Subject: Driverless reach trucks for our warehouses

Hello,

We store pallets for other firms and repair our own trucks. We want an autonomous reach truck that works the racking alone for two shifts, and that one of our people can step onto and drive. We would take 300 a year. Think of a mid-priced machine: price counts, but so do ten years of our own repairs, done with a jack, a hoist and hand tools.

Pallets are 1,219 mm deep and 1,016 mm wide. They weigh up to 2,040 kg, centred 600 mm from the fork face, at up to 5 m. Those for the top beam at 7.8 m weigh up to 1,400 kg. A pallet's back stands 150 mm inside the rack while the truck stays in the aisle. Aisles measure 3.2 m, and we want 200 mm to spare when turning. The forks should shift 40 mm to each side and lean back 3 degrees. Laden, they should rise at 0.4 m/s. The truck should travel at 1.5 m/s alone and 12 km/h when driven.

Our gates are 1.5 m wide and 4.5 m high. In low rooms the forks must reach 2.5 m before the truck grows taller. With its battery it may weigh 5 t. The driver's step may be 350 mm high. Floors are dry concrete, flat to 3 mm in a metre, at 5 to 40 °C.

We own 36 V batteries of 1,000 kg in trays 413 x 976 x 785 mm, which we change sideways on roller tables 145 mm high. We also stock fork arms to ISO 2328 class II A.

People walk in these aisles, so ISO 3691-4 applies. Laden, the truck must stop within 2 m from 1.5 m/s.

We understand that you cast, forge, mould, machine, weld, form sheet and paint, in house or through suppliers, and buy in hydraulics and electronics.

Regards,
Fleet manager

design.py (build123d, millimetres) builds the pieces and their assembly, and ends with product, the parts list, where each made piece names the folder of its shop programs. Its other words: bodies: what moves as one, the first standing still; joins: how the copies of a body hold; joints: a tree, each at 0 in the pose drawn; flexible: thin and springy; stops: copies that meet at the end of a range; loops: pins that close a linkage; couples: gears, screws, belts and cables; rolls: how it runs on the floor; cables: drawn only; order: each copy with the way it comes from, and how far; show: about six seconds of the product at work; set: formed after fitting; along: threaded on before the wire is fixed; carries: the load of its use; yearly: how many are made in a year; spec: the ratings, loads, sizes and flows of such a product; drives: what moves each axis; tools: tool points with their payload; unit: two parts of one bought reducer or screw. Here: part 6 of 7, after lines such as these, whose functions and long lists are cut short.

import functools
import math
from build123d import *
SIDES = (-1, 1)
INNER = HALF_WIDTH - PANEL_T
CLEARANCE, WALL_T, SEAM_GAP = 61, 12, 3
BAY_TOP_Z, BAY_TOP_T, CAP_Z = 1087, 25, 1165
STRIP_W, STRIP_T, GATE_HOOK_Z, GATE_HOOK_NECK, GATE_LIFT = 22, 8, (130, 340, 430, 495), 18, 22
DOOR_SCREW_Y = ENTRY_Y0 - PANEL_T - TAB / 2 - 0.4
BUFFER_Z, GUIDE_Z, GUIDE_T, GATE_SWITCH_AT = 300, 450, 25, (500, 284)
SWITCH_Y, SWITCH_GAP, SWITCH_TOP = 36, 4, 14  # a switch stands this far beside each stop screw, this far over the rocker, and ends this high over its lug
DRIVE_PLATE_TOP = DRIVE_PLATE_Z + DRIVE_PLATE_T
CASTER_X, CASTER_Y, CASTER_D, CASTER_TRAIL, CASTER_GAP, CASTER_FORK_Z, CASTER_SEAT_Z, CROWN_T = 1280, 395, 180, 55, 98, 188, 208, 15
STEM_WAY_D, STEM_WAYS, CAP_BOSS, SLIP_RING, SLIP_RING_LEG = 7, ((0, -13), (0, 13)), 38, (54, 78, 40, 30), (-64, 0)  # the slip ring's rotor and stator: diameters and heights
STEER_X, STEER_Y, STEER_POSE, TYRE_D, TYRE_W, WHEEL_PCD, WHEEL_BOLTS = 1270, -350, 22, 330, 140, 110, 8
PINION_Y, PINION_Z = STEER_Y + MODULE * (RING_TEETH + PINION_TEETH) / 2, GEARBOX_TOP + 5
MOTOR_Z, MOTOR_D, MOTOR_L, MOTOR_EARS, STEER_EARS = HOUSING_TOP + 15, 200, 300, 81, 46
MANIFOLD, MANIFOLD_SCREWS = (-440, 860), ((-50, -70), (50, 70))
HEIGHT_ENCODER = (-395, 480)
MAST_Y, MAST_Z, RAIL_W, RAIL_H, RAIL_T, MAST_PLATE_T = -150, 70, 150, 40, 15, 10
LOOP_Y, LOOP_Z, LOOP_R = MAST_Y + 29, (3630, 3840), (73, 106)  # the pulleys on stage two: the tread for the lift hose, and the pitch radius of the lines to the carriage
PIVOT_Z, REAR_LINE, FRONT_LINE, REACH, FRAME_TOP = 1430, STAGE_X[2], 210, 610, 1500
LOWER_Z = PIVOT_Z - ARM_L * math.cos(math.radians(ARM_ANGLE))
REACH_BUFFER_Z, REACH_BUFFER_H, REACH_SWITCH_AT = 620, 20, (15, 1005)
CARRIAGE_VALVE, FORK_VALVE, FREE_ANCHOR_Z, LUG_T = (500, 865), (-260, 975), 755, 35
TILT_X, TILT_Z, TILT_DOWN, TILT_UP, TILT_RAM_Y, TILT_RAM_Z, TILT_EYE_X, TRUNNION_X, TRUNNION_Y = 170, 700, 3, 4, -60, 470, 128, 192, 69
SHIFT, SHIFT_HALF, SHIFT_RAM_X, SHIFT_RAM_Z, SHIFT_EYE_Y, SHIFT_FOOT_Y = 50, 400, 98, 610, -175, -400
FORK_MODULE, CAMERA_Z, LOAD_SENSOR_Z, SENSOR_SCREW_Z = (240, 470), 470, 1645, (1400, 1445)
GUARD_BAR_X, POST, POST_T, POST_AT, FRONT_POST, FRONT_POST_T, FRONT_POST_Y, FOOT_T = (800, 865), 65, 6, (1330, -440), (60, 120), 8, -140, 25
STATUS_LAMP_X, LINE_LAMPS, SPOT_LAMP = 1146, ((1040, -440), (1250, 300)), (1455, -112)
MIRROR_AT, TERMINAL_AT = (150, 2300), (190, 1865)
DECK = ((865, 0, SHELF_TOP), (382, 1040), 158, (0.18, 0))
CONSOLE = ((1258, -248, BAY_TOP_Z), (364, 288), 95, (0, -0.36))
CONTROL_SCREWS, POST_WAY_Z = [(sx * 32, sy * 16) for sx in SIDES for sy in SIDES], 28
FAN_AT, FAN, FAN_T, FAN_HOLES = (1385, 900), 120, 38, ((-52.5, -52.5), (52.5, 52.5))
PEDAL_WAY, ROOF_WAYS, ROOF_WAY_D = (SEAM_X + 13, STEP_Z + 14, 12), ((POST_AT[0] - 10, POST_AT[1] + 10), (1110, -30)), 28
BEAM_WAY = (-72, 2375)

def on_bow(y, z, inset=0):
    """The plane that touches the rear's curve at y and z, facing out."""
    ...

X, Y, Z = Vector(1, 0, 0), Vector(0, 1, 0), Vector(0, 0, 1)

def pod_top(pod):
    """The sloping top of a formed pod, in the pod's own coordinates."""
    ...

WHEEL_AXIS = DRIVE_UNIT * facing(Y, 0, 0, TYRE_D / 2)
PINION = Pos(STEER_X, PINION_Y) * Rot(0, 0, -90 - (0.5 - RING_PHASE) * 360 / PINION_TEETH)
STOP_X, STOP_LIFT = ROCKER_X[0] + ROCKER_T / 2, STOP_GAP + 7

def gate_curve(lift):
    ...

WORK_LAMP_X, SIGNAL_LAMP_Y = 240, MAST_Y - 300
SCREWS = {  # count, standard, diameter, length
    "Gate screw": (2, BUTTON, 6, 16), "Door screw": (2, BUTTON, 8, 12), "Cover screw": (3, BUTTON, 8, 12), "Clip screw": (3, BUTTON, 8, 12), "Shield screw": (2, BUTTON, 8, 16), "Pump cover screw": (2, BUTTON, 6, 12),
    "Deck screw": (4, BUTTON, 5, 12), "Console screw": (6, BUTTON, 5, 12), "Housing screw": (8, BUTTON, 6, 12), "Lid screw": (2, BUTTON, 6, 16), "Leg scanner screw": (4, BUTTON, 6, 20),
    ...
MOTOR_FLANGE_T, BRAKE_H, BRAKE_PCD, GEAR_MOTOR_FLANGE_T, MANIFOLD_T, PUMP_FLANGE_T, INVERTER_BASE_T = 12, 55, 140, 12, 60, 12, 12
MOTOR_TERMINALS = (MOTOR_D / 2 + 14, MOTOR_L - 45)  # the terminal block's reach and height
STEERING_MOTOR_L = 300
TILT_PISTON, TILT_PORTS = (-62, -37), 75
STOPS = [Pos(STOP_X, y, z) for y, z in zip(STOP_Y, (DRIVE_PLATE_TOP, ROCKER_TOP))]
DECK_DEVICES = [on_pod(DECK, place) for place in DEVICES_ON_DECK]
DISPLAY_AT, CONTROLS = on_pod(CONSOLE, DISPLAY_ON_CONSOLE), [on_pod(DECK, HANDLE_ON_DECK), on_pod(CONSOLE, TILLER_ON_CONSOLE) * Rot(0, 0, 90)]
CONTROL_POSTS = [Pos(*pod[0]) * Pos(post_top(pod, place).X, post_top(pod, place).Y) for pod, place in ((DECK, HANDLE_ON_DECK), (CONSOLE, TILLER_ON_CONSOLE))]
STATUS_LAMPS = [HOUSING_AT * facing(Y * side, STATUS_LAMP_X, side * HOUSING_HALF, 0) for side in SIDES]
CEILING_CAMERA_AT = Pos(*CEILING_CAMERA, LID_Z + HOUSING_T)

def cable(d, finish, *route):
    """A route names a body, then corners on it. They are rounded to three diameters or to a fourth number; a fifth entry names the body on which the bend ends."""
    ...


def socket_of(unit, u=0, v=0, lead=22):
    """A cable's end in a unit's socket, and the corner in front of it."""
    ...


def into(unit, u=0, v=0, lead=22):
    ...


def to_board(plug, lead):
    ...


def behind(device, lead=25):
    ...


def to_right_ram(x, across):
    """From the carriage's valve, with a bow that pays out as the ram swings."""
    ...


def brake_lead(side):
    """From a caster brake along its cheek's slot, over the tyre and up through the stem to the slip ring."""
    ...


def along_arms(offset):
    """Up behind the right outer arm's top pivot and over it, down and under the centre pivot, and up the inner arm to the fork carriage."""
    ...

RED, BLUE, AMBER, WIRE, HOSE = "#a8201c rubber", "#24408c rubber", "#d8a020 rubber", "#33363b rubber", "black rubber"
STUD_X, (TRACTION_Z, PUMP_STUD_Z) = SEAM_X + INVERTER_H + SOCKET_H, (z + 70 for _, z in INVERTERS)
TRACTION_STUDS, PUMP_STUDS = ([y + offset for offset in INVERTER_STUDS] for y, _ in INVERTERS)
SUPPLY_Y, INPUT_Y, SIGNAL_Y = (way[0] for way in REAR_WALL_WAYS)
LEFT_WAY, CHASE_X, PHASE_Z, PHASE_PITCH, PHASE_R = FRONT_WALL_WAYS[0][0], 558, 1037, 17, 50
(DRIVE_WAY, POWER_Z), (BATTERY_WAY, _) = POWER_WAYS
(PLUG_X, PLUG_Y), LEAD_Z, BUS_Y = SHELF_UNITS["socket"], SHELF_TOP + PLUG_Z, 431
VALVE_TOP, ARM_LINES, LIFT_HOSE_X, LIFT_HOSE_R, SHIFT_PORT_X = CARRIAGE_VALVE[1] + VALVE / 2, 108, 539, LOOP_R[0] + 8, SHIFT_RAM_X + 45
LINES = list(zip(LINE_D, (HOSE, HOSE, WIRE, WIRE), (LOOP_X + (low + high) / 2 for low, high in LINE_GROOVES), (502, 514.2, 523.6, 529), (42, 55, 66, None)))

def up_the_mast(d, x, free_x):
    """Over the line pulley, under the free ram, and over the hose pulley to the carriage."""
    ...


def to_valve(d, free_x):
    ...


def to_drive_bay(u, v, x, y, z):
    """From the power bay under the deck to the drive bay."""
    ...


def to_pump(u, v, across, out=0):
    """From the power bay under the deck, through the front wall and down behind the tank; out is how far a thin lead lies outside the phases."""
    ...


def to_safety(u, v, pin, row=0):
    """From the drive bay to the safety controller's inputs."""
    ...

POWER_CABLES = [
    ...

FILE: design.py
    cable(20, HOSE, (PLUG_X + 38, BATTERY_WAY + 10.5, LEAD_Z), (1110, BATTERY_WAY + 10.5, LEAD_Z), (1215, PUMP_STUDS[4], LEAD_Z), (1215, PUMP_STUDS[4], PUMP_STUD_Z), (STUD_X, PUMP_STUDS[4], PUMP_STUD_Z)),
    cable(20, RED, (1294, BUS_Y, 1000), (1364, BUS_Y, 952)),
    cable(20, RED, (1370, BUS_Y, 885), (1370, 445, PUMP_STUD_Z), (1260, PUMP_STUDS[3], PUMP_STUD_Z), (STUD_X, PUMP_STUDS[3], PUMP_STUD_Z)),
    cable(14, RED, (1363, BUS_Y - 3, 892), (1315, BUS_Y - 3, 880), (1260, 403, 868)),
    cable(14, RED, (1197, 403, 875), (1197, 403, POWER_Z + 9), *to_drive_bay(8, 9, 990, SUPPLY_Y, 1011), (1190, SUPPLY_Y, 1011), (1190, TRACTION_STUDS[3], TRACTION_Z), (STUD_X, TRACTION_STUDS[3], TRACTION_Z)),
    cable(14, HOSE, (STUD_X - 2, PUMP_STUDS[4], PUMP_STUD_Z + 8), (STUD_X - 2, PUMP_STUDS[4], 845), (1165, 470, 900), (1165, DRIVE_WAY - 8, POWER_Z + 9), *to_drive_bay(-8, 9, 975, SUPPLY_Y, 1029)[1:],
          (1206, SUPPLY_Y, 1029), (1206, TRACTION_STUDS[4], TRACTION_Z), (STUD_X, TRACTION_STUDS[4], TRACTION_Z)),
    *(cable(11, BLUE, (STUD_X, y, TRACTION_Z), (1425, y, TRACTION_Z), "rocker", (1425, y - 130, MOTOR_Z + MOTOR_TERMINALS[1]), (STEER_X + MOTOR_TERMINALS[0], y - 130, MOTOR_Z + MOTOR_TERMINALS[1])) for y in TRACTION_STUDS[:3]),
    *(cable(16, BLUE, (STUD_X, y, PUMP_STUD_Z + 8), *to_pump(k * PHASE_PITCH, v, k * PHASE_PITCH)) for y, k, v in zip(PUMP_STUDS, (-1, 0, 1), (-8, -18, -8))),
    *(cable(8, finish, (STUD_X - 4, y, TRACTION_Z - 8), (STUD_X - 4, y, z), (1158, -400, z), *into("steering", u, -4, 28)) for finish, y, z, u in zip((RED, HOSE), TRACTION_STUDS[3:], (805, 795), (-10, 0))),
    cable(8, BLUE, *socket_of("steering", 2, 5, 28), (1160, -400, 845), (1160, -260, 845), "rocker", (STEER_X, PINION_Y, 845), (STEER_X, PINION_Y, DRIVE_PLATE_TOP + STEERING_MOTOR_L)),
    cable(6, RED, (1226, BUS_Y - 4, 1009), (1170, BATTERY_WAY, 1028), (1000, BATTERY_WAY, 1028), (950, 300, 1066), *into("converter", 6, 5, 25)),
    cable(6, HOSE, (PLUG_X + 38, BATTERY_WAY + 10.5, 1018), (980, BATTERY_WAY + 10.5, 1018), (975, 425, 1042), (935, 300, 1066), *into("converter", -6, 5, 25)),
    cable(5, RED, (1226, BUS_Y - 4, 1000), (1170, BATTERY_WAY + 7, 1029), (1030, BATTERY_WAY + 7, 1029), (1010, 300, 1085), (990, -150, 1095), *behind(DECK_DEVICES[2])[::-1]),
    cable(5, RED, *behind(DECK_DEVICES[2]), (975, 30, 1085), *into("converter", 10, 0, 40)),
    cable(5, RED, *behind(DECK_DEVICES[2]), (1012, SUPPLY_Y - 15, 1060), (1012, SUPPLY_Y - 15, 1027), (1172, SUPPLY_Y - 15, 1027), (1172, SUPPLY_Y + 4, 930), (1172, SUPPLY_Y + 4, 752), (1172, -178, 752), (STUD_X, -178, 752)),
    cable(7, RED, *socket_of("converter", 0, -5, 25), (960, 60, 1065), (960, SIGNAL_Y + 10, 1028), (1112, SIGNAL_Y + 10, 1028), *to_board("supply", 25))]
CONTROL_CABLES = [
    cable(8, WIRE, *socket_of("vehicle", 10, -5, 30), (960, SIGNAL_Y - 10, 1028), (1122, SIGNAL_Y - 10, 1028), *to_board("vehicle", 35)),
    cable(8, WIRE, *socket_of("safety", 10, -4, 26), (900, -130, 1066), (945, SIGNAL_Y, 1012), (1132, SIGNAL_Y, 1012), *to_board("safety", 45)),
    cable(8, WIRE, *socket_of("safety", 10, 5, 36), (880, -150, 1076), (930, INPUT_Y, 1020), (1150, INPUT_Y, 1020), *to_board("second channel", 65)),
    cable(5, WIRE, *behind(DECK_DEVICES[0]), (770, -200, 1075), *into("safety", -10, -5)),
    cable(5, WIRE, *behind(DECK_DEVICES[4], 18), (800, 200, 1082), *into("safety", 5, 33, 45)),
    *(cable(5, WIRE, *behind(device), *into("safety", u, 0, 45)) for device, u in zip(DECK_DEVICES[2:4], (2, -3))),
    cable(5, WIRE, *behind(DECK_DEVICES[1]), *into("vehicle", 0, 5, 40)),

    cable(5, WIRE, *behind(CONTROLS[0]), *((CONTROL_POSTS[0] * Pos(x, 0, z)).position for x, z in ((0, POST_WAY_Z), (-50, POST_WAY_Z), (-50, 110))), *into("vehicle", 10, 5, 50)),
    cable(6, WIRE, *socket_of("vehicle", -10, -5), (750, -320, 1052), (725, LEFT_WAY - 8, 1010), (545, LEFT_WAY - 8, 1010), (540, MANIFOLD[0], 1015), (540, MANIFOLD[0], 990)),
    cable(5, WIRE, *socket_of("safety", -10, 0), (735, -215, 1058), (725, LEFT_WAY - 4, 997), (553, LEFT_WAY - 4, 997), (553, LEFT_WAY - 20, HEIGHT_ENCODER[1]), (553, HEIGHT_ENCODER[0] + 30, HEIGHT_ENCODER[1])),
    cable(5, WIRE, *socket_of("safety", -10, 5), (740, -210, 1052), (725, LEFT_WAY - 12, 1002), (550, LEFT_WAY - 12, 1002), (550, -368, 990), (503, -392, 990), (503, -410, 930), (503, -410, 891)),
    *(cable(d, finish, *socket_of("vehicle", -10, 5), (750, -300, 1052), (725, LEFT_WAY + 8, 1003), (x, LEFT_WAY + 8, 1003), (x, LEFT_WAY + 8, 900), (x, LOOP_Y - LOOP_R[1], 900), *up_the_mast(d, x, free_x), to_valve(d, free_x))
      for d, finish, x, free_x, _ in LINES[2:3]),
    *(cable(d, finish, "carriage", (520 - offset, 88, VALVE_TOP), (520 - offset, 88, VALVE_TOP + 30), *along_arms(offset)) for d, finish, *_, offset in LINES[2:3]),
    *(cable(d, finish, *socket_of("safety", -4, 6), (745, -205, 1066), (720, LEFT_WAY + 13, 1010), (x - 4, LEFT_WAY + 13, 1010), (x, LEFT_WAY + 20, 930), (x, LOOP_Y - LOOP_R[1], 930), *up_the_mast(d, x, free_x),
            (520, 59.5, 1050), (231, 59.5, 1050), (231, 59.5, REACH_SWITCH_AT[1]), (231, REACH_SWITCH_AT[0] + 20, REACH_SWITCH_AT[1])) for d, finish, x, free_x, _ in LINES[3:]),
    cable(6, WIRE, "fork carriage", (165, -315, 990), (165, -350, 990), (165, -350, 1070), (118, -390, 1070), (118, -497, 1070), (262, -497, 1000), (262, -497, 535)),
    cable(5, WIRE, *to_right_ram(470, 12)),
    cable(5, WIRE, "fork carriage", (184, -210, 920), (184, -210, 850), (235, -170, 850), (235, TILT_RAM_Y, 850), "tilt barrel", (224, TILT_RAM_Y, 600), (224, TILT_RAM_Y, TILT_RAM_Z + TILT_PORTS)),
    cable(5, WIRE, "fork carriage", (168, -248, 920), (168, -248, 830), "tilt plate", (SHIFT_PORT_X, -330, 710), (SHIFT_PORT_X, -330, SHIFT_RAM_Z + 20)),
    cable(5, WIRE, "fork carriage", (275, -497, 535), (275, -497, 980), (140, -493, 1300), (140, -493, 1535), (WORK_LAMP_X - 10, -490, 1535)),
    cable(5, WIRE, "fork carriage", (WORK_LAMP_X - 10, -460, 1535), (174, -455, 1535)),
    cable(5, WIRE, "fork carriage", (160, SIGNAL_LAMP_Y, 1587), (160, SIGNAL_LAMP_Y, 1760), "forks", (75, -445, 1790), (75, -445, LOAD_SENSOR_Z + 48)),
    cable(5, WIRE, "fork carriage", (156, -210, 920), (156, -210, 880), (137, -150, 860), (137, 50, 860), "tilt plate", (137, 50, 625), "forks", (22, 50, 625), (25, 25, 540), (25, 25, CAMERA_Z + 25)),
    cable(5, WIRE, (370, -555, 250), (370, -500, 250), (370, -500, 330), (498, -500, 330), (498, -500, 1025), (550, -470, 1025), (550, LEFT_WAY, 1016), (720, LEFT_WAY, 1016), (725, -205, 1060), *into("safety", -10, 35)),
    cable(5, WIRE, (370, 555, 250), (370, 503, 250), (450, 503, 250), (450, 503, 296), (555, 500, 296), (548, 448.5, 600), (548, 448.5, 1043, PHASE_R), (735, 448.5, 1046), (745, 300, 1060), *into("safety", -10, 42)),
    cable(5, WIRE, (1440, 80, 240), (1440, -170, 240), (1440, -170, 1045), (1230, INPUT_Y, 1045), *to_safety(0, 10, 10)),
    *(cable(4, WIRE, (597, side * GATE_SWITCH_AT[0], GATE_SWITCH_AT[1] + 30), (597, side * GATE_SWITCH_AT[0], 940), (597, vent, 940), (597, vent, 1030), (640, arch, 1034), (720, arch, 1034), (735, 0.7 * arch, 1060), *into("safety", 0, 38 + 4 * side))
      for side, vent, arch in ((-1, -375, -320), (1, 258, 250))),
    cable(5, WIRE, (1386, 20, 290), (1365, 20, 290)),
    cable(5, WIRE, (1255, 20, 300), (1215, 20, 300)),
    cable(6, WIRE, (1105, -20, 300), (1083, -20, 300), (1083, -128, 300), (1080, -122, 490), (1100, -115, 525), (1100, -115, 965), (1135, INPUT_Y + 10, 985), (1135, INPUT_Y + 10, 1020), *to_safety(10, 0, 4)[1:]),
    cable(5, WIRE, "rocker", (STEER_X - 30, STEER_Y, 960), (1200, STEER_Y, 960), "frame", (1170, INPUT_Y - 10, 1020), *to_safety(-10, 0, -3)),
    cable(5, WIRE, "rocker", (STEER_X - 35, PINION_Y, 765), (1175, PINION_Y, 765), "frame", (1165, INPUT_Y, 1010), *to_safety(0, -10, -10)),
    cable(4, WIRE, *((STOPS[0] * Pos(0, SWITCH_Y, STOP_LIFT + LUG_T + SWITCH_TOP + out)).position for out in (0, 50)), (1092, -119, 660), (1092, -119, 950), (1108, INPUT_Y + 9, 985), (1108, INPUT_Y + 9, 1011),
          *to_safety(9, -9, 0, -7)[1:]),
    cable(4, WIRE, *((STOPS[1] * Pos(0, SWITCH_Y, STOP_LIFT + LUG_T + SWITCH_TOP + out)).position for out in (0, 25)), (1075, 475, 350), (1075, 475, 245), (1075, -114, 245), (1075, -114, 620), (1092, -112, 690),
          (1092, -112, 962), (1095, INPUT_Y - 9, 985), (1095, INPUT_Y - 9, 1011), *to_safety(-9, -9, 7, -7)[1:]),
    cable(5, WIRE, *socket_of("horn"), *to_board("horn", 55)),
    cable(5, WIRE, *socket_of("contactor", -10), (1300, 455, 1045), (1200, DRIVE_WAY + 5, 1040), *to_drive_bay(5, 22, 1005, SUPPLY_Y + 13, 1020), (1112, SUPPLY_Y + 13, 1020), (1150, -150, 1045), (1160, -330, 1045), *to_board("contactor", 70)),
    cable(5, WIRE, *socket_of("contactor", 10), (1320, 470, 1050), (1190, BATTERY_WAY - 7, 1031), (1015, BATTERY_WAY - 7, 1031), (1000, 330, 1075), (860, 20, 1085), *into("safety", 10, 38, 40)),
    cable(6, WIRE, "rocker", (STEER_X - 80, STEER_Y, 925), (1165, STEER_Y, 925), "frame", *to_board("brake", 45)),
    *(cable(3, WIRE, *brake_lead(side)) for side in SIDES),
    cable(5, WIRE, "rocker", (CASTER_X, CASTER_Y + SLIP_RING[1] / 2, 295), (CASTER_X, 485, 295), (1200, 490, 295), (1160, 490, 232), "frame", (1080, 490, 232), (1080, -140, 232), (1080, -134, 490), (1110, -115, 535), (1110, -115, 948),
          (1150, -135, 952), *to_board("brake", 60)),
    cable(5, WIRE, (FAN_AT[0] - FAN / 2, -130, 950), (1240, -130, 962), (1230, -220, 962), *to_board("fan", 85)),
    cable(6, WIRE, (STUD_X, -212, 762), (1163, -212, 762), (1150, -265, 830), (1150, -262, 962), *to_board("drives", 25)),
    cable(5, WIRE, (STUD_X, -212, 752), (1160, -212, 752), (1150, -380, 735), *into("steering", 10, 0)),
    cable(5, WIRE, (STUD_X, -200, 762), (1185, -200, 762), (1185, -262, 860), (1185, -275, 1000), "rocker", (STEER_X, STEER_Y, 1000), (STEER_X, STEER_Y, MOTOR_Z + MOTOR_L + BRAKE_H + 30)),
    cable(5, WIRE, (STUD_X, 425, 667), (1165, 425, 667), (1165, 366, 740), (1160, 366, POWER_Z + 22), *to_drive_bay(-5, 22, 962, SUPPLY_Y - 13, 1020), (1160, SUPPLY_Y - 13, 1020), (1160, -135, 762), (1160, -178, 762), (STUD_X, -178, 762)),
    cable(5, WIRE, (STUD_X, 440, 667), (1180, 440, 667), (1180, 422, 920), (1180, DRIVE_WAY, POWER_Z - 2), *to_pump(0, -2, -PHASE_PITCH / 2, 6.5)[1:]),
    cable(5, WIRE, *behind(DISPLAY_AT), *((CONTROL_POSTS[1] * Pos(x, 4, POST_WAY_Z + 3)).position for x in (-60, -4)), behind(CONTROLS[1])[0]),
    cable(6, WIRE, behind(CONTROLS[1])[0], (CONTROL_POSTS[1] * Pos(0, -3, POST_WAY_Z)).position, (*CONSOLE[0][:2], BAY_TOP_Z + POST_WAY_Z), (*CONSOLE[0][:2], 1038), to_board("console", 0)[1]),
    cable(10, WIRE, *to_board("roof", 65)[::-1], (*POST_AT, 1038), (*POST_AT, 1200), (*ROOF_WAYS[0], 2300), (*ROOF_WAYS[0], 2560), *into("computer", 8, -4, 60)),
    cable(5, WIRE, *socket_of("computer", 0, 5), *into("radio", lead=60)),
    cable(5, WIRE, *socket_of("computer", 8, 5), *behind(CEILING_CAMERA_AT)[::-1]),
    *(cable(5, WIRE, *socket_of("computer", -10, v, 30), *behind(lamp, 40)[::-1]) for lamp, v in zip(STATUS_LAMPS, (-5, 5))),
    *(cable(5, WIRE, *socket_of("computer", -4, 0), (1110 + u, -30 + v, 2520), (1110 + u, -30 + v, 2375), *onward) for (u, v), *onward in (
        ((0, -6), (LINE_LAMPS[0][0] + 2, LINE_LAMPS[0][1] + 12, 2375)), ((0, 6), (LINE_LAMPS[1][0] - 5, LINE_LAMPS[1][1] - 11, 2375)), ((6, 0), (1240, *BEAM_WAY), (1330, *BEAM_WAY), (SPOT_LAMP[0] - 11, SPOT_LAMP[1] + 2, 2375)),
        ((-6, 0), (900, -100, 2338), (694, -100, 2338), (694, -100, TERMINAL_AT[1]), (694, TERMINAL_AT[0] - 50, TERMINAL_AT[1]))))]


# Bill of materials

S355, S235, C45, CRMO, ACETAL, RAIL_STEEL = "structural steel S355", "mild steel S235", "steel C45", "alloy steel 42CrMo4", "acetal (POM)", "case-hardening steel 16MnCr5"
BLACK, GREY, SLATE, CREAM, YELLOW, ORANGE = "#22252a paint", "#474e59 paint", "#66727f paint", "#e2decd paint", "#dfb213 paint", "#e09650 paint"
ZINC, PHOSPHATED, GROUND, CASE, RUBBER = "zinc steel", "blackened steel", "ground steel", "#26282c plastic", "black rubber"
MADE = {  # by material and finish: the count of each piece
    (S355, BLACK): {"Bay floor": 1, "Front wall": 1, "Shelf": 1, "Tie doubler": 1, "Battery guide": 2, "Roller rail": 2, "Gate strip": 4, "Skirt": 1, "Step plate": 1, "Bay top": 1, "Right cap": 1, "Hanger": 1, "Door tab": 2, "Cover tab": 3, "Hinge lug": 2,
                    "Gate tab": 2, "Gate hook": 12, "Post pad": 1, "Bumper stay": 1, "Stop lug": 2, "Root block": 2, "Bogie plate": 4, "Rocker web": 1, "Rocker gusset": 1, "Handle post": 1, "Tiller post": 1, "Control plate": 2,
                    "Cross beam": 1, "Root plate": 2, "Leg": 2, "Wheel cheek": 4, "Toe": 2, "Scanner hood": 2, "Mast seat": 1, "Pump bracket": 1, "Lower gate": 2, "Rocker plate": 2, "Rocker tube": 1, "Drive plate": 1,
                    "Caster plate": 1, "Caster housing": 1, "Caster stem": 1, "Caster crown": 1, "Caster cheek": 2, "Steer housing": 1, "Motor adapter": 1},
    (S355, SLATE): {"Rear wall": 1, "Left wall": 1, "Right wall": 1, "Guard rim": 1, "Guard front": 1, "Guard bar": 2, "Roof plate": 1, "Rear post": 1, "Front post": 1, "Rear foot": 1, "Front foot": 1,
                    "Terminal arm": 1, "Seam post": 2, "Guard beam": 1, "Ledge": 1, "Screen arm": 1},
    (RAIL_STEEL, GREY): {"Fixed rail": 2, "Left middle rail": 1, "Right middle rail": 1, "Left outer rail": 1, "Right outer rail": 1},
    (S355, GREY): {"Fixed front": 1, "Fixed back": 1, "Ram seat": 1, "Ram guide": 1, "Mast foot": 1, "Mast tie": 1, "Fixed anchor bar": 1, "Ram head": 1,
                   "Middle front": 1, "Loop stud": 2, "Crosshead": 1, "Roller stud": 18, "Outer front": 1, "Outer anchor bar": 1, "Outer cover": 1,
                   "Hose guard": 1, "Ram bracket": 2, "Free head base": 1, "Free head cheek": 2, "Carriage side": 2, "Carriage tie": 1, "Switch tie": 1, "Chain lug": 1, "Top stud": 2, "Ram stud": 2, "Ram boss": 2, "Outer arm": 2, "Inner arm": 2,
                   "Arm tie": 1, "Centre stud": 2, "Fork side": 2, "Fork top tie": 1, "Fork middle tie": 1, "Fork bottom tie": 1, "Fork upright": 2, "Tilt plate": 1, "Tilt lug": 2, "Tilt ear": 2, "Shift plate": 1,
                   "Slide hook": 2, "Slide keeper": 2, "Backrest hoop": 1, "Backrest bar": 1, "Backrest slat": 5, "Sensor bracket": 1, "Buffer tie": 1, "Carriage rib": 1, "Stud doubler": 2},
    ("wear steel 450 HB", GREY): {"Track bar": 8},
    (S235, GREY): {"Middle cover": 1},
    (S355, CREAM): {"Side plate": 2, "Frame upright": 2},
    (S235, CREAM): {"Upper gate": 2, "Door": 1, "Door lug": 2, "Right cover": 1},
    (S235, BLACK): {"Mast shield": 1, "Pump cover": 1, "Tank shell": 2, "Tank floor": 1, "Tank baffle": 1, "Tank lid": 1, "Tank back": 2},
    (S235, "#373c46 paint"): {"Housing wall": 2, "Housing lid": 1},
    (S235, ORANGE): {"Entry bar": 1},
    (C45, ZINC): {"Wheel spacer": 10, "Caster cap": 1, "Clamp ring": 1, "Pivot cap": 4, "Sheave spacer": 2, "Free spacer": 2, "Main sheave": 2, "Free sheave": 1},
    (CRMO, PHOSPHATED): {"Wheel axle": 1, "Bogie axle": 4, "Bogie pin": 2, "Rocker shaft": 1, "Steer stud": 1, "Ring gear": 1, "Steer pinion": 1, "Main sheave pin": 1, "Free sheave pin": 2, "Fork pivot pin": 2, "Tilt pin": 4, "Tilt eye pin": 1,
                         "Reach pin": 2, "Shift stud": 1},
    (ACETAL, "white plastic"): {"Loop pulley": 1, "Line pulley": 1, "Free hose pulley": 1, "Slide pad": 4, "Thrust plug": 4},
    ("PC", "clear"): {"Mast screen": 1},
    ("ABS", "#5d6673 plastic"): {"Deck": 1, "Console": 1, "Corner pod": 1},
    ("foam", "#596270 plastic"): {"Backrest": 1, "Armrest": 1},
    ("rubber", RUBBER): {"Floor mat": 1},
    ("FR4", "green plastic"): {"Distribution board": 1}}
FOLDERS = {"Door tab": "tab", "Cover tab": "tab"}

BUSH, SHEAVE_BEARING = "mild steel strip with sintered bronze and PTFE lining", "sealed full-complement roller bearing SL04 5007 C3, 35 x 62 x 36"
GEARBOX, TRACTION = "helical bevel drive gearbox 20:1, oil bath, for a 330 wheel", "AC induction traction motor 36 V 4.5 kW, 17 N m, 60 N m peak, with quadrature encoder"
STEERING, PUMP = "AC steering gear motor 36 V 0.7 kW, planetary 60:1, shaft 30, with two-channel absolute encoder", "AC pump motor 36 V 20 kW, with encoder"
BATTERY, TYRE = "lead-acid traction battery 36 V 930 Ah, 18 cells in a steel tray 976 x 413 x 785", "drive wheel 330 x 140, polyurethane on cast iron"
WHEEL_BALLS, CONNECTOR = "sealed ball bearing 6206-2RS, 30 x 62 x 16", "two-pole battery connector 640 A, socket and plug with handle"
CASTER = "caster wheel 180 x 92, polyurethane on steel, seats for 6206, with two spring-applied brakes of 160 N m, 24 V 20 W"
SLIP_RING_UNIT = "through-bore slip ring 38 x 78, four ways of 5 A"
RAMS = {"Main": "hydraulic lift cylinder 75/60 x 2900, cushioned, with hose-burst valve", "Free": "hydraulic lift cylinder 70/55 x 1410 with pads, chain lug and hose-burst valve",
        "Reach": "hydraulic cylinder 40/20 x 75, spherical eyes for 30 mm pins, ports at the base, with holding valves and position sensor", "Tilt": "hydraulic cylinder 80/40 x 28, trunnion sockets, with counterbalance valves and position sensor",
        "Shift": "hydraulic cylinder 60/30 x 100, foot and spherical eye, with holding valves and position sensor"}
BOUGHT = {  # count, name as sold, finish, material, grams
    "Load wheel": (4, "load wheel 127 x 92, polyurethane on steel, seats for 6206", "#3a3a38 plastic", "steel", 3900), "Caster wheel": (1, CASTER, "#d9925c plastic", "steel", 7400),
    "Caster brake": (2, CASTER, ZINC, "steel", 1500), "Slip ring rotor": (1, SLIP_RING_UNIT, CASE, "aluminium", 110), "Slip ring stator": (1, SLIP_RING_UNIT, "aluminium", "aluminium", 190),
    "Thrust washer": (2, "plain thrust washer 50 x 78 x 2", "bronze", BUSH, 40), "Rocker shim": (2, "shim rings 50 x 80, pack of 2.9", GROUND, "steel", 70), "Sheave shim": (8, "shim rings DIN 988 35 x 45, pack of 1.5", GROUND, "steel", 7),
    "Side roller": (14, "side thrust roller 22 x 28 on needles, in a 40 mm body, 7 kN", GROUND, "bearing steel 100Cr6", 180), "Screen washer": (5, "large washer ISO7093 M8, 24 x 2", ZINC, "steel", 6),
    "Wheel bearing outer": (10, WHEEL_BALLS, GROUND, "bearing steel 100Cr6", 135), "Wheel bearing inner": (10, WHEEL_BALLS, GROUND, "bearing steel 100Cr6", 65),
    "Rocker bush": (2, "wrapped plain bush 50 x 55 x 40", "bronze", BUSH, 125), "Pivot bush": (6, "wrapped plain bush 50 x 55 x 25", "bronze", BUSH, 80), "Tilt bush": (4, "wrapped plain bush 40 x 44 x 20", "bronze", BUSH, 40),
    "Bogie bush": (4, "wrapped plain bush 25 x 28 x 10", "bronze", BUSH, 10), "Eye bush": (1, "wrapped plain bush 30 x 34 x 40", "bronze", BUSH, 60),
    "Pivot shim": (10, "shim rings DIN 988 50 x 62, pack of 1.5", GROUND, "steel", 12), "Tilt shim": (4, "shim rings DIN 988 40 x 50, pack of 2.8", GROUND, "steel", 15),
    "Main split pin": (4, "opened split pin ISO1234 3.2 x 20, in 12 mm pin", ZINC, "mild steel", 1.4), "Free split pin": (2, "opened split pin ISO1234 4 x 25, in 16 mm pin", ZINC, "mild steel", 2.9),
    "Caster bearing cup": (2, "tapered roller bearing 30208, greased", GROUND, "bearing steel 100Cr6", 150), "Caster bearing cone": (2, "tapered roller bearing 30208, greased", GROUND, "bearing steel 100Cr6", 280),
    "Steer bearing cup": (2, "tapered roller bearing 30214, greased", GROUND, "bearing steel 100Cr6", 412), "Steer bearing cone": (2, "tapered roller bearing 30214, greased", GROUND, "bearing steel 100Cr6", 838),
    "Sheave bearing inner": (3, SHEAVE_BEARING, GROUND, "bearing steel 100Cr6", 170), "Sheave bearing outer": (3, SHEAVE_BEARING, GROUND, "bearing steel 100Cr6", 310),
    "Mast roller": (18, "sealed mast roller bearing 55 x 119.4 x 23", GROUND, "bearing steel 100Cr6", 1480), "Steer seal": (1, "radial shaft seal 90 x 125 x 8, steel cased", RUBBER, "rubber NBR", 70),
    "Circlip": (8, "external circlip DIN 471 35 x 1.5", PHOSPHATED, "spring steel", 5),
    "Eye circlip": (6, "external circlip DIN 471 30 x 1.5", PHOSPHATED, "spring steel", 3), "Entry bar screw": (2, "shoulder screw 10 x 16, M8, ISO 7379, 12.9", PHOSPHATED, CRMO, 24),
    "Pinion key": (1, "parallel key DIN 6885 B 8 x 7 x 40", GROUND, C45, 18), "Panel nut": (9, "panel nut M22 x 1.5", ZINC, "steel", 10), "Standoff": (4, "male-female hexagon standoff M4 x 15 + 8", "brass", "brass", 5),
    "Gearbox": (1, GEARBOX, BLACK, "cast iron", 38000), "Gearbox pinion": (1, GEARBOX, GROUND, "steel", 1200), "Gearbox countershaft": (1, GEARBOX, GROUND, "steel", 4200), "Gearbox axle": (1, GEARBOX, "#50565e paint", "steel", 8500),
    "Drive wheel": (1, TYRE, "#7d848e paint", "cast iron", 16000), "Drive tyre": (1, TYRE, "#6b717a plastic", "polyurethane", 4600),
    "Traction motor": (1, TRACTION, BLACK, "steel", 32000), "Traction rotor": (1, TRACTION, GROUND, "steel", 15200), "Brake": (1, "spring-applied brake 60 N m, 24 V 50 W, with safety encoder", ZINC, "steel", 7000),
    "Steering motor": (1, STEERING, BLACK, "steel", 11000), "Steering shaft": (1, STEERING, GROUND, "steel", 620),
    "Pump motor": (1, PUMP, BLACK, "steel", 62000), "Gear pump": (1, "gear pump 19 cm3, 200 bar, SAE A flange", "aluminium", "aluminium", 5000), "Pump mount": (4, "rubber buffer mount 40 x 20 M8, stud and tapped hole", RUBBER, "rubber NR", 65),
    "Manifold": (1, "proportional manifold 200 bar, 24 V, with lift, stage and 4/3 auxiliary valves, relief, holding, manual lowering and two-channel load-pressure sensor", "aluminium", "aluminium", 5200),
    "Selector valve": (2, "solenoid selector valve 6/2, 24 V, 200 bar", ZINC, "steel", 3300), "Suction spigot": (1, "weld-on hose tail DN32", BLACK, S235, 115),
    "Drain plug": (1, "screw plug DIN908 M18x1.5, steel, hexagon socket 8", ZINC, S235, 32), "Drain seal": (1, "sealing ring DIN 7603 A 18 x 22 x 1.5", "copper", "copper", 1.6),
    "Filler cap": (1, "flanged filler breather with strainer and dipstick", CASE, "PA6", 90), "Oil filter": (1, "tank-top return filter 60 l/min, with down-pipe", "aluminium", "aluminium", 1300),
    "Main ram barrel": (1, RAMS["Main"], BLACK, "steel", 61000), "Main ram rod": (1, RAMS["Main"], "chrome", "steel", 78000), "Free ram barrel": (1, RAMS["Free"], GREY, "steel", 24000), "Free ram rod": (1, RAMS["Free"], "chrome", "steel", 30000),
    "Reach ram barrel": (2, RAMS["Reach"], BLACK, "steel", 1700), "Reach ram rod": (2, RAMS["Reach"], "chrome", "steel", 950), "Tilt ram barrel": (1, RAMS["Tilt"], BLACK, "steel", 4400), "Tilt ram rod": (1, RAMS["Tilt"], "chrome", "steel", 2000),
    "Shift ram barrel": (1, RAMS["Shift"], BLACK, "steel", 3200), "Shift ram rod": (1, RAMS["Shift"], "chrome", "steel", 1350),
    "Main chain anchor": (4, "leaf chain anchor M12 x 120 for BL644, class 10.9", PHOSPHATED, CRMO, 290), "Free chain anchor": (2, "leaf chain anchor M16 x 140 for BL844, class 10.9", PHOSPHATED, CRMO, 530), "Fork latch": (2, "sprung fork latch pin 16, M20", ZINC, "steel", 130),
    "Fork": (2, "forged fork arm 100 x 40 x 1000, ISO 2328 class II A, 1250 kg at 500", YELLOW, "boron steel, quenched and tempered", 43000), "Reach buffer": (2, "rubber stop buffer 40 x 20, stud M8", RUBBER, "rubber NR", 50),
    "Battery tray": (1, BATTERY, "#3b3f45 paint", "steel", 110000), "Battery cells": (1, BATTERY, CASE, "lead and PP", 890000), "Bay roller": (4, "heavy conveyor roller 60 x 395, axle 17", ZINC, "steel", 3400),
    "Pedal grommet": (1, "cable grommet for a 12 hole in 6 plate", RUBBER, "rubber EPDM", 1), "Roof grommet": (2, "cable grommet for a 28 hole in 6 plate", RUBBER, "rubber EPDM", 3),
    "Post grommet": (2, "cable grommet for a 28 hole in 6 plate", RUBBER, "rubber EPDM", 3), "Wall grommet": (4, "cable grommet for a 44 hole in 12 plate", RUBBER, "rubber EPDM", 6), "Foot grommet": (1, "cable grommet for a 28 hole in 25 plate", RUBBER, "rubber EPDM", 6),
    "Power grommet": (3, "cable grommet for a 60 hole in 12 plate", RUBBER, "rubber EPDM", 9), "Console grommet": (1, "cable grommet for a 44 hole in 25 plate", RUBBER, "rubber EPDM", 10),
    "Post plug": (1, "ribbed tube plug 120 x 60", CASE, "LDPE", 38), "Gate buffer": (2, "rubber stop buffer 50 x 39, stud M8", RUBBER, "rubber NR", 110),
    "Inverter": (2, "AC motor controller 36 V 650 A, CAN, with key input, precharge and two-channel safe torque off", CASE, "aluminium", 4100), "Steering module": (1, "AC steering controller 36 V 70 A, CAN, with key input, precharge and its own 50 A fuse", CASE, "aluminium", 900),
    "Contactor": (1, "line contactor 800 A, coil 24 V, with mirror contact", CASE, "PA6", 1900), "Main fuse": (1, "fuse holder with fuses 630 A, 30 A and 10 A, 48 V", CASE, "PA6", 500),
    "Drive fuse": (1, "fuse holder with fuse 250 A, 48 V", CASE, "PA6", 220), "Horn": (1, "horn 24 V 25 W", CASE, "steel", 280),
    "Fan": (1, "axial fan 120 x 38, 24 V 6 W", CASE, "PBT-GF30", 290), "Vehicle module": (1, "vehicle controller 24 V, CAN, with isolated valve drivers on a supply of their own", "aluminium", "aluminium", 1100),
    "Converter": (1, "isolated DC converter 36 V to 24 V, 500 W, with enable input", "aluminium", "aluminium", 1500), "Battery socket": (1, CONNECTOR, "grey plastic", "PC", 600), "Battery plug": (1, CONNECTOR, "grey plastic", "PC", 650),
    "Key switch": (1, "key switch 22 mm, off, manual and automatic, 48 V 10 A, with two mode contacts", CASE, "PA6", 80), "Reset button": (1, "push button 22 mm, 24 V, 1 NO", "#2b74c4 plastic", "PA6", 35),
    "Reach switch": (1, "inductive safety switch 24 V, PL d, two outputs, 15 mm range", "yellow plastic", "PBT-GF30", 150), "Gate switch": (2, "inductive safety switch 24 V", "yellow plastic", "PBT-GF30", 90), "Stop switch": (2, "inductive switch M12x1, 55 long, 24 V, 1 NC, 2 mm range, with lock nut", "brass", "brass", 35), "Entry switch": (1, "safety switch mat 24 V, cut to the bar", RUBBER, "rubber NBR", 260),
    "Height encoder": (1, "two-channel draw-wire encoder 10 m, 24 V", CASE, "aluminium", 900), "Safety scanner": (3, "safety laser scanner 275 deg, 5 m field, 24 V 7 W", "#1d1e1c plastic", "aluminium", 1200),
    "Stop button": (2, "emergency stop button 22 mm, 40 mm head, 2 NC", "#c8202f plastic", "PA6", 60), "Control handle": (1, "multi-function control handle 24 V, CAN, four-screw base", CASE, "PA6-GF30", 800),
    "Beacon": (1, "amber LED beacon 24 V 5 W", "#e8921c plastic", "PC", 350), "Tiller": (1, "steer-by-wire tiller 24 V, CAN, four-screw base", CASE, "PA6-GF30", 1100), "Display": (1, "vehicle display 24 V, CAN", CASE, "PC-ABS", 500),
    "Pedal": (2, "floor pedal switch 24 V, 2 NO", CASE, "aluminium", 600), "Terminal": (1, "touch terminal 24 V 6 W", "#2b74c4 plastic", "PC-ABS", 400), "Mirror": (1, "convex mirror 205 on a bracket", "#b08a92 plastic", "acrylic", 550),
    "Line lamp": (2, "red line lamp 24 V 12 W", "#b8323a plastic", "aluminium", 650), "Spot lamp": (1, "floor spot lamp 24 V 9 W", "#5a3038 plastic", "aluminium", 450),
    "Status lamp": (2, "status lamp 24 V 2 W", "#d5dce8 plastic", "PC", 70), "Ceiling camera": (1, "navigation camera 24 V 4 W, Ethernet", CASE, "aluminium", 260),
    "Computer": (1, "fanless navigation computer 24 V 60 W", "aluminium", "aluminium", 3400), "Safety controller": (1, "safety controller 24 V, PL d, with speed monitor and two channels of force-guided relays", "yellow plastic", "PC", 600), "Radio": (1, "wireless client 24 V 6 W", CASE, "aluminium", 400),
    "Fork module": (1, "CAN input and valve module 24 V", "#c8702a plastic", "PA6-GF30", 450), "Pallet camera": (1, "time-of-flight pallet camera 24 V 8 W", CASE, "aluminium", 300),
    "Work lamp": (1, "LED work lamp 24 V 10 W", "#dfe3ea plastic", "aluminium", 280), "Signal lamp": (1, "amber signal lamp 24 V 3 W", "#c8672c plastic", "PC", 150), "Load sensor": (1, "load clearance sensor 24 V 2 W", "#d8cf3a plastic", "PC", 700)}
STANDARD = {**{name: (count, f"{standard} M{d}x{length}") for name, (count, standard, d, length) in SCREWS.items()}, "Hinge pin": (2, "ISO2338 8x20"), "Ram pin": (1, "ISO2338 16x60"),
            "Foot dowel": (2, "ISO2338 12x40"), "Stop nut": (2, "ISO4035 M16"), "Main anchor nut": (4, "ISO4032 M12"), "Main jam nut": (4, "ISO4035 M12"), "Main lock nut": (4, "ISO4035 M12"),
            "Free anchor nut": (2, "ISO4032 M16"), "Free jam nut": (2, "ISO4035 M16"), "Free lock nut": (2, "ISO4035 M16")}
COUNT = {**{name: count for group in MADE.values() for name, count in group.items()}, **{name: row[0] for name, row in {**BOUGHT, **STANDARD}.items()}}


def copies(names):
    """Of a comma-separated list: all copies of a piece, or those named as in Toe-2 and Toe-1:4."""
    found = []
    for entry in names.split(", "):
        name, _, numbers = entry.partition("-")
        first, _, last = (numbers or f"1:{COUNT[name]}").partition(":")
        found += [f"{name}-{k}" for k in range(int(first), int(last or first) + 1)]
    return found


def joined(kind, table):
    """Each key's copies to each of its partners; where both have several, they are shared out in order."""
    joins = []
    for hub, partners in table.items():
        for partner in partners.split(", "):
            few, many = sorted((copies(hub), copies(partner)), key=len)
            joins += [[few[k * len(few) // len(many)], copy, kind] for k, copy in enumerate(many)]
    return joins


def put(way, travel, names):
    """A step for each entry; entries joined by a plus go in together."""
    return [{"put": copies(entry.replace(" + ", ", ")) if entry[0] != "@" else [entry], "from": list(way), "travel": travel} for entry in names.split(", ")]


def from_sides(travel, names, way=Y):
    """The first half of each entry's copies from the left, the second from the right."""
    halves = [(copies(entry), side) for entry in names.split(", ") for side in SIDES]
    return [{"put": row[len(row) // 2:] if side > 0 else row[:len(row) // 2], "from": list(way * side), "travel": travel} for row, side in halves]


def group(name, first, *steps):
    return [{"group": name, "steps": [{"put": copies(first.replace(" + ", ", "))}, *(step for some in steps for step in some)]}]


def by_path(name, *moves):
    return [{"put": [name] if name[0] == "@" else copies(name), "path": [list(move) for move in moves]}]


def hinge(name, on, moves, at, axis, **more):
    return {"name": name, "type": "hinge", "on": on, "moves": moves, "at": list(at), "axis": list(axis), **more}


def slide(name, on, moves, at, axis, **more):
    return {**hinge(name, on, moves, at, axis, **more), "type": "slide"}


def wheel_group(k, wheel):
    bearing = lambda n: f"Wheel bearing outer-{n} + Wheel bearing inner-{n}, Wheel spacer-{n}"
    return group(f"wheel {k}", wheel, put(-Y, 40, bearing(2 * k - 1)), put(Y, 40, bearing(2 * k)))


def bogie_steps(side, k):
    a, b = 2 * k - 1, 2 * k
    wheels = (wheel_group(n, f"Load wheel-{n}") + put(Y, 130, f"@wheel {n}") for n in (a, b))
    return group(f"{side} bogie", f"Bogie plate-{a}", put(Y, 40, f"Bogie axle-{a}:{b}"), *wheels, put(Y, 40, f"Bogie plate-{b}, Bogie bush-{b}"), put(-Y, 40, f"Bogie bush-{a}")) + put(-Z, 220, f"@{side} bogie")


def roller_steps(left, right, out, inserts=None):
    """The rollers, with their side rollers or plugs, that face each other between two sides, once these are welded."""
    inserts = inserts or (f"Side roller-{left}", f"Side roller-{right}")
    return [step for numbers, insert, way in zip((left, right), inserts, (Y, -Y)) for name in (f"Mast roller-{numbers}", insert) for step in by_path(name, 40 * way, out)]


ANCHOR_MOVES = {"jam nut": 20 * Z, "chain anchor": 110 * Z, "anchor nut": -50 * Z, "lock nut": -35 * Z, "split pin": 25 * X}


def anchor_steps(kind, numbers, out):
    return [step for name, move in ANCHOR_MOVES.items() for step in by_path(f"{kind} {name}-{numbers}", move, out)]


def anchor_parts(kind, numbers):
    return ", ".join(f"{kind} {name}-{numbers}" for name in ANCHOR_MOVES)


def gate_steps(side, k, s):
    """The lower gate is hung in; the upper one is stood in its hooks, leaning out, and tipped shut."""
    (x0, z0), _, (x1, z1) = gate_curve(SEAM_GAP)
    lean = {"at": [x0, s * INNER, z0], "axis": list(Vector(x1 - x0, 0, z1 - z0).normalized()), "angle": -3 * s}
    lower, upper = (by_path(f"@{side} {gate} gate", (GATE_LIFT + 1) * Z, 200 * s * Y)[0] for gate in ("lower", "upper"))
    return [*group(f"{side} lower gate", f"Lower gate-{k}", put(Y * -s, 40, f"Gate hook-{6 * k - 5}:{6 * k - 2}, Gate buffer-{k}")), lower,
            *group(f"{side} upper gate", f"Upper gate-{k}", put(Y * -s, 40, f"Gate hook-{6 * k - 1}:{6 * k}")), {**upper, "turn": lean}]


WHEEL_WAY = (WHEEL_AXIS * Pos(0, 0, 1)).position - WHEEL_AXIS.position
PINION_SCREW_WAY = (PINION * Pos(-1, 0)).position - PINION.position
DECK_UP, CONSOLE_UP, DOOR_OUT = pod_top(DECK).z_dir, pod_top(CONSOLE).z_dir, on_bow(DOOR_SCREW_Y, 0).z_dir
LEFT_RIGHT = list(zip(("left", "right"), (1, 2), SIDES))

ORDER = [
    {"put": ["Bay floor-1"]}, *put(-X, 60, "Front wall, Cross beam"), *put(X, 60, "Rear wall"), *put(Z, 1200, "Roller rail, Battery guide, Tie doubler, Shelf"), *from_sides(60, "Gate strip, Gate tab"),
    *put(Z, 800, "Mast seat, Pump bracket, Post pad"), *from_sides(60, "Frame upright, Root plate, Side plate, Leg, Root block"), *put(-X, 200, "Wheel cheek, Toe"), *from_sides(200, "Scanner hood"), *put(X, 60, "Stop lug, Step plate"),
    *put(-Z, 300, "Hanger, Bumper stay"), *put(X, 450, "Left wall, Right wall, Ledge"), *put(X, 450, "Skirt"), *put(Z, 120, "Bay top, Right cap"), *put(X, 60, "Door tab"), *put(Y, 60, "Cover tab"), *put(-Y, 120, "Hinge lug"),
    *put(Z, 120, "Handle post, Tiller post, Control plate"), *put(-X, 30, "Post grommet"), *put(Z, 40, "Hinge pin"), *put(Z, 800, "Foot dowel"), *by_path("Stop screw", 240 * Z, 450 * X), *by_path("Stop nut", 240 * Z, 450 * X), *by_path("Stop switch", 240 * Z, 450 * X),
    *(step for side, k, _ in LEFT_RIGHT for step in bogie_steps(side, k)), *from_sides(180, "Bogie pin"), *put(Z, 60, "Bogie screw"),
    *from_sides(200, "Safety scanner-1:2"), *put(-Z, 250, "Safety scanner-3"), *put(Z, 40, "Leg scanner screw, Rear scanner screw"),
    *group("undercarriage", "Rocker tube", from_sides(100, "Rocker plate", X), put(-Y, 100, "Rocker web"), put(X, 60, "Rocker gusset"), put(Z, 60, "Drive plate"), put(Z, 150, "Caster plate"), put(-Z, 400, "Caster housing, Steer housing"),
           from_sides(100, "Rocker bush", X), from_sides(120, "Caster bearing cup, Steer bearing cup", Z), put(-Z, 120, "Steer bearing cone-1, Steer seal"),
           group("caster", "Caster crown", put(-Z, 60, "Caster cheek"), put(Z, 60, "Caster stem"), put(Z, 80, "Caster bearing cone-1"), wheel_group(5, "Caster wheel + Caster brake"), put(-Z, 220, "@wheel 5"), put(Y, 160, "Wheel axle"),
                 put(-Z, 60, "Axle screw"), from_sides(60, "Caster brake screw")),
           put(-Z, 200, "@caster"), put(Z, 60, "Caster bearing cone-2, Caster cap"), put(Z, 90, "Caster screw, Slip ring rotor + Slip ring stator, Slip ring screw"), put(X, 40, "Rotor screw"),
           group("drive unit", "Gearbox + Gearbox pinion + Gearbox countershaft + Gearbox axle", put(Z, 230, "Steer stud, Ring gear, Ring gear screw, Stud screw"), put(-WHEEL_WAY, 200, "Drive wheel + Drive tyre"),
                 put(-WHEEL_WAY, 60, "Wheel bolt")),
           put(-Z, 500, "@drive unit"), put(Z, 90, "Steer bearing cone-2, Clamp ring, Clamp screw, Motor adapter, Adapter screw"), put(Z, 60, "Traction motor + Traction rotor"), put(Z, 330, "Traction motor screw"),
           put(Z, 100, "Brake, Brake screw"),
           group("steering motor", "Steering motor + Steering shaft", put(-PINION_SCREW_WAY, 80, "Pinion key"), put(-Z, 70, "Steer pinion"), put(PINION_SCREW_WAY, 60, "Pinion screw")),
           put(Z, 600, "@steering motor, Steering motor screw")),
    *put(-X, 30, "Wall grommet, Power grommet"), *put(Z, 40, "Console grommet"), *put(X, 450, "Inverter, Inverter screw, Steering module, Horn, Wall unit screw, Standoff, Distribution board, Board screw"),
    *put(Y, 250, "Contactor, Main fuse, Drive fuse, Power unit screw"), *put(-Y, 450, "Fan, Fan screw"),
    *put(-Z, 1050, "@undercarriage"), *put(-Z, 250, "Thrust washer, Rocker shim"), *by_path("Rocker shaft", -400 * X, 200 * Z, -650 * Y), *by_path("Rocker screw", -60 * X, 200 * Z, -650 * Y),
    *group("pump", "Pump motor", put(-Z, 60, "Gear pump"), put(-Z, 160, "Pump flange screw")), *put(Z, 950, "Pump mount, @pump, Pump screw"),
    *group("tank", "Tank floor", put(Z, 40, "Tank baffle"), from_sides(120, "Tank shell"), put(Z, 40, "Tank lid"), put(X, 40, "Tank back"), put(-Z, 40, "Suction spigot, Drain seal, Drain plug"),
           put(Z, 520, "Filler cap, Oil filter, Tank lid screw")), *put(Z, 600, "@tank"),
    *by_path("Tank screw", 60 * X, 320 * Y), *put(-X, 320, "Pump cover, Pump cover screw, Manifold, Manifold screw, Height encoder, Encoder screw"),
    *group("first stage", "Fixed front", put(X, 60, "Ram seat, Ram guide, Fixed back"), from_sides(60, "Fixed rail"), put(X, 60, "Mast foot, Mast tie, Fixed anchor bar"),
           anchor_steps("Main", "1:2", 60 * X)),
    *by_path("@first stage", 20 * Z, -1000 * X), *by_path("Mast foot screw", 60 * Z, 850 * Z), *put(X, 120, "Mast tie screw"),
    *group("second stage", "Left middle rail", put(Y, 60, "Roller stud-1:2, Middle front"), group("right middle rail", "Right middle rail", put(-Y, 60, "Roller stud-3:4")),
           put(Y, 100, "@right middle rail"), put(X, 60, "Middle cover, Loop stud, Loop pulley, Line pulley, Circlip-7:8"), roller_steps("1:2", "3:4", 250 * X)), *put(Z, 4000, "@second stage"),
    *group("third stage", "Left outer rail", put(Y, 60, "Roller stud-5:6, Outer front"), put(X, 200, "Outer anchor bar"), group("right outer rail", "Right outer rail", put(-Y, 60, "Roller stud-7:8")), put(Y, 100, "@right outer rail"),
           put(X, 60, "Outer cover, Ram bracket, Hose guard"), roller_steps("5:6", "7:8", 250 * X), anchor_steps("Main", "3:4", 200 * X)), *put(Z, 4100, "@third stage"),
    *group("main ram", "Main ram barrel + Main ram rod", put(Z, 80, "Ram head"), put(Y, 80, "Ram pin, Main sheave pin"),
           *(group(f"{side} sheave", f"Main sheave-{k}", put(Y, 40, f"Sheave bearing outer-{k} + Sheave bearing inner-{k}")) + put(Y * s, 60, f"Sheave shim-{k}, Sheave spacer-{k}, @{side} sheave, Circlip-{k}") for side, k, s in LEFT_RIGHT)),
    *put(Z, 4000, "@main ram"), *put(-Z, 90, "Main ram screw"), *put(Z, 120, "Crosshead, Crosshead screw, Ram head screw"),
    *group("reach", "Carriage side-1", put(Y, 60, "Roller stud-9:11, Carriage tie, Switch tie, Buffer tie"), group("right carriage side", "Carriage side-2", put(-Y, 60, "Roller stud-12:14")),
           put(Y, 100, "@right carriage side"), put(-X, 60, "Carriage rib"), from_sides(60, "Track bar-1:4, Stud doubler, Top stud, Ram stud"), put(Y, 60, "Chain lug"), roller_steps("9:11", "12:14", 300 * X),
           put(-X, 60, "Reach buffer, Reach switch, Reach switch screw"), put(Y, 100, "Selector valve-1, Carriage valve screw"), put(-Y, 60, "Wire screw"), anchor_steps("Free", 2, 100 * Y),
           group("inner arms", "Inner arm-1", put(Y, 80, "Centre stud-1, Roller stud-15, Arm tie"), group("right inner arm", "Inner arm-2", put(-Y, 80, "Centre stud-2, Roller stud-16")),
                 put(Y, 100, "@right inner arm"), from_sides(60, "Pivot bush-5:6"), roller_steps(15, 16, 200 * X, ("Thrust plug-1", "Thrust plug-2"))),
           [{**by_path("@inner arms", -100 * Z, -400 * X)[0], "turn": {"at": [REAR_LINE, MAST_Y, LOWER_Z], "axis": list(Y), "angle": -15}}], from_sides(60, "Pivot shim-1:2, Pivot shim-5:6"),
           *(group(f"{side} outer arm", f"Outer arm-{k}", put(Y * -s, 80, f"Ram boss-{k}"), put(Y * s, 60, f"Roller stud-{k + 16}, Pivot bush-{k}, Pivot bush-{k + 2}, Mast roller-{k + 16}, Thrust plug-{k + 2}"))
             + put(Y * s, 150, f"Reach ram barrel-{k} + Reach ram rod-{k}, Eye circlip-{k}, @{side} outer arm, Reach pin-{k}") + by_path(f"Eye circlip-{k + 2}", Y * -8 * s, 200 * X) for side, k, s in LEFT_RIGHT),
           from_sides(60, "Pivot shim-3:4, Pivot shim-7:8, Pivot cap-1:2, Pivot cap-3:4, Cap screw-1:6, Cap screw-7:12"),
           group("fork carriage", "Fork side-1", put(Y, 60, "Track bar-5:6, Fork top tie, Fork middle tie, Fork bottom tie"), put(X, 200, "Fork upright"), group("right fork side", "Fork side-2", put(-Y, 60, "Track bar-7:8")),
                 put(Y, 100, "@right fork side"), from_sides(60, "Tilt bush-1:2"), put(X, 200, "Selector valve-2, Fork valve screw"),
                 group("tilt plate", "Tilt plate", put(X, 60, "Tilt lug"), put(X, 150, "Tilt ear"), group("tilt ram", "Tilt ram barrel + Tilt ram rod", from_sides(60, "Tilt bush-3:4"), put(Y, 120, "Eye bush")),
                       put(X, 150, "@tilt ram"), by_path("Tilt eye pin", -135 * Y, 200 * X), by_path("Eye circlip-6", 50 * Y, 200 * X),
                       from_sides(60, "Slide pad, Pad screw", Z), group("shift frame", "Shift plate", put(X, 60, "Slide hook, Slide keeper")), put(Y, 950, "@shift frame"),
                       put(X, 200, "Shift stud, Shift stud screw, Shift ram barrel + Shift ram rod, Shift ram screw, Eye circlip-5")),
                 put(-X, 250, "@tilt plate"), put(X, 200, "Tilt shim"), from_sides(80, "Tilt pin-1:2, Tilt pin screw-1:8"),
                 *(by_path(f"Tilt pin-{k + 2}", 50 * s * Y, 200 * X) + by_path(f"Tilt pin screw-{4 * k + 5}:{4 * k + 8}", 40 * s * Y, 200 * X) for _, k, s in LEFT_RIGHT), put(-Y, 60, "Fork module, Module screw")),
           by_path("@fork carriage", -500 * Z, -400 * X), from_sides(140, "Pivot shim-9:10, Fork pivot pin, Pivot pin screw"), put(Z, 60, "Work lamp, Signal lamp")),
    *put(Z, 3800, "@reach"), *from_sides(60, "Carriage stop screw"),
    *group("free ram", "Free ram barrel + Free ram rod", anchor_steps("Free", 1, 100 * Y), group("free head", "Free head base", from_sides(80, "Free head cheek", X)), put(Z, 60, "@free head"), put(Z, 400, "Free head screw"),
           group("free sheave", "Free sheave", put(X, 40, "Sheave bearing outer-3 + Sheave bearing inner-3"), from_sides(40, "Free spacer, Sheave shim-3:4", X)), put(Y, 150, "@free sheave, Free hose pulley"),
           put(X, 100, "Free sheave pin"), from_sides(40, "Sheave shim-5:6, Sheave shim-7:8, Circlip-3:4, Circlip-5:6", X)), *put(Z, 3800, "@free ram"), *put(X, 80, "Free ram screw"),

    *put(Z, 250, "Vehicle module, Safety controller, Converter, Battery socket, Shelf unit screw"), *by_path("Battery plug", -40 * Y, 250 * Z),
    *(step for _, k, s in LEFT_RIGHT for name in (f"Gate switch-{k}", f"Switch screw-{2 * k - 1}:{2 * k}") for step in by_path(name, 60 * X, 200 * s * Y)),
    *(step for k in range(1, 5) for step in by_path(f"Bay roller-{k}", 100 * Z, -1000 * Y)), *put(-Y, 1200, "Battery tray + Battery cells"),
    *(step for entry in LEFT_RIGHT for step in gate_steps(*entry)), *from_sides(150, "Gate screw"),
    *put(Y, 30, "Pedal grommet"), *(step for name in ("Floor mat", "Pedal", "Pedal screw", "Entry switch", "Entry bar", "Entry bar screw") for step in by_path(name, 60 * Z, 450 * X)), *by_path("Backrest", -60 * Y, 400 * X), *put(X + Y, 500, "Right cover"), *put(Y, 60, "Cover screw"),
    *group("deck", "Deck", put(DECK_UP, 60, "Stop button, Beacon, Key switch, Reset button, Armrest"), put(-DECK_UP, 200, "Panel nut-1:5")), *put(Z, 400, "@deck, Deck screw"), *put(DECK_UP, 120, "Control handle, Control screw-1:4"),
    *group("console", "Console", put(CONSOLE_UP, 60, "Display"), put(-CONSOLE_UP, 200, "Panel nut-6")), *put(Z, 400, "@console, Corner pod, Console screw"), *put(CONSOLE_UP, 120, "Tiller, Control screw-5:8"),
    *group("guard", "Guard rim", put(Z, 100, "Guard beam, Roof plate, Guard bar, Seam post"), put(-X, 60, "Guard front, Front post"), put(-Z, 150, "Rear post, Rear foot, Front foot"), put(X, 100, "Terminal arm, Screen arm, Mast shield, Shield screw"),
           by_path("Mast screen", 30 * X, -300 * Z), put(X, 80, "Screen washer, Screen screw, Terminal, Terminal screw"), put(-Y, 40, "Clip screw"),
           put(Z, 40, "Post plug, Roof grommet"), put(-Z, 40, "Foot grommet"), put(-Z, 200, "Line lamp, Spot lamp"), put(Z, 300, "Lamp screw, Computer, Radio, Roof unit screw"), by_path("Mirror", 30 * X, -300 * Z), by_path("Mirror screw", 90 * X, -300 * Z),
           *(group(f"{side} housing wall", f"Housing wall-{k}", put(Y * s, 40, f"Status lamp-{k}"), put(Y * -s, 500, f"Panel nut-{k + 6}")) + put(Z, 300, f"@{side} housing wall") for side, k, s in LEFT_RIGHT),
           from_sides(60, "Housing screw", X), group("housing lid", "Housing lid", put(Z, 40, "Ceiling camera"), put(-Z, 40, "Panel nut-9")), put(Z, 60, "@housing lid, Lid screw")),
    *by_path("@guard", 400 * Z, 1000 * X), *by_path("Post screw-1:4", 330 * Z, -300 * Y), *by_path("Post screw-5:6", 100 * Z, -400 * Y), *by_path("Post screw-7:8", 100 * Z, 700 * Y),
    *group("door", "Door", put(Y, 100, "Door lug")), *by_path("@door", 11 * Z, 400 * (X - Y)), *put(DOOR_OUT, 60, "Door screw"),
    *put(-X, 150, "Pallet camera, Camera screw"), *from_sides(450, "Fork"), *put(Z, 100, "Fork latch"),
    *group("load backrest", "Backrest hoop", put(-X, 60, "Backrest bar, Backrest slat"), put(-Y, 80, "Sensor bracket, Bracket screw, Load sensor, Sensor screw")), *put(-X, 1300, "@load backrest"), *from_sides(200, "Hoop screw")]

WELDS = {
    "Bay floor": "Front wall, Rear wall, Roller rail, Gate strip", "Shelf": "Front wall, Rear wall, Gate strip, Gate tab, Side plate, Tie doubler, Post pad, Handle post", "Battery guide-1": "Front wall", "Battery guide-2": "Rear wall",
    "Front wall": "Tie doubler, Cross beam, Mast seat, Pump bracket, Side plate, Gate strip-1, Gate strip-3", "Cross beam": "Root plate, Mast seat, Pump bracket", "Root plate": "Leg, Root block, Side plate, Scanner hood",
    "Frame upright": "Side plate, Root plate, Front wall", "Bay top": "Tiller post", "Handle post": "Control plate-1", "Tiller post": "Control plate-2",
    "Leg": "Wheel cheek", "Root block": "Scanner hood", "Toe": "Wheel cheek", "Rear wall": "Skirt, Step plate, Left wall, Right wall, Bay top, Right cap, Hinge lug, Side plate, Cover tab-1:2, Gate strip-2, Gate strip-4, Stop lug",
    "Bumper stay": "Hanger, Skirt", "Lower gate-1": "Gate hook-1:4", "Upper gate-1": "Gate hook-5:6", "Lower gate-2": "Gate hook-7:10", "Upper gate-2": "Gate hook-11:12",
    "Step plate": "Skirt, Left wall, Right wall, Hanger", "Left wall": "Skirt, Bay top, Door tab", "Right wall": "Skirt, Right cap, Ledge", "Right cap": "Cover tab-3", "Door": "Door lug", "Hinge lug": "Hinge pin",
    "Rocker tube": "Rocker plate", "Rocker web": "Rocker plate", "Rocker gusset": "Rocker plate-2", "Drive plate": "Rocker plate, Rocker web, Rocker gusset, Steer housing",
    "Caster plate": "Rocker plate, Caster housing", "Caster crown": "Caster stem, Caster cheek", "Tank shell": "Tank floor, Tank baffle, Tank lid, Tank back", "Tank shell-1": "Tank shell-2", "Tank floor": "Tank baffle, Suction spigot",
    "Guard rim": "Guard front, Guard bar, Guard beam, Roof plate", "Roof plate": "Guard beam, Rear post, Seam post", "Front post": "Guard front, Front foot, Terminal arm, Screen arm", "Rear post": "Rear foot, Guard beam",
    "Fixed front": "Fixed rail, Ram seat, Ram guide", "Fixed back": "Fixed rail, Ram guide, Mast tie, Fixed anchor bar", "Fixed rail": "Mast foot, Ram seat",
    "Left middle rail": "Middle front, Middle cover, Roller stud-1:2", "Right middle rail": "Middle front, Middle cover, Roller stud-3:4", "Middle cover": "Loop stud",
    "Left outer rail": "Outer front, Outer cover, Roller stud-5:6", "Right outer rail": "Outer front, Outer cover, Roller stud-7:8", "Outer front": "Outer anchor bar", "Outer cover": "Hose guard, Ram bracket",
    "Free head base": "Free head cheek", "Carriage side": "Roller stud-9:14, Track bar-1:4, Stud doubler, Ram stud, Carriage tie, Switch tie, Buffer tie, Carriage rib", "Stud doubler": "Top stud",
    "Carriage rib": "Carriage tie", "Carriage side-2": "Chain lug",
    "Inner arm": "Arm tie, Centre stud, Roller stud-15:16", "Outer arm": "Roller stud-17:18, Ram boss", "Fork side": "Fork top tie, Fork middle tie, Fork bottom tie, Track bar-5:8", "Fork upright": "Fork middle tie, Fork bottom tie",
    "Tilt plate": "Tilt lug, Tilt ear", "Shift plate": "Slide hook, Slide keeper", "Backrest hoop": "Backrest bar, Backrest slat", "Backrest bar": "Backrest slat"}
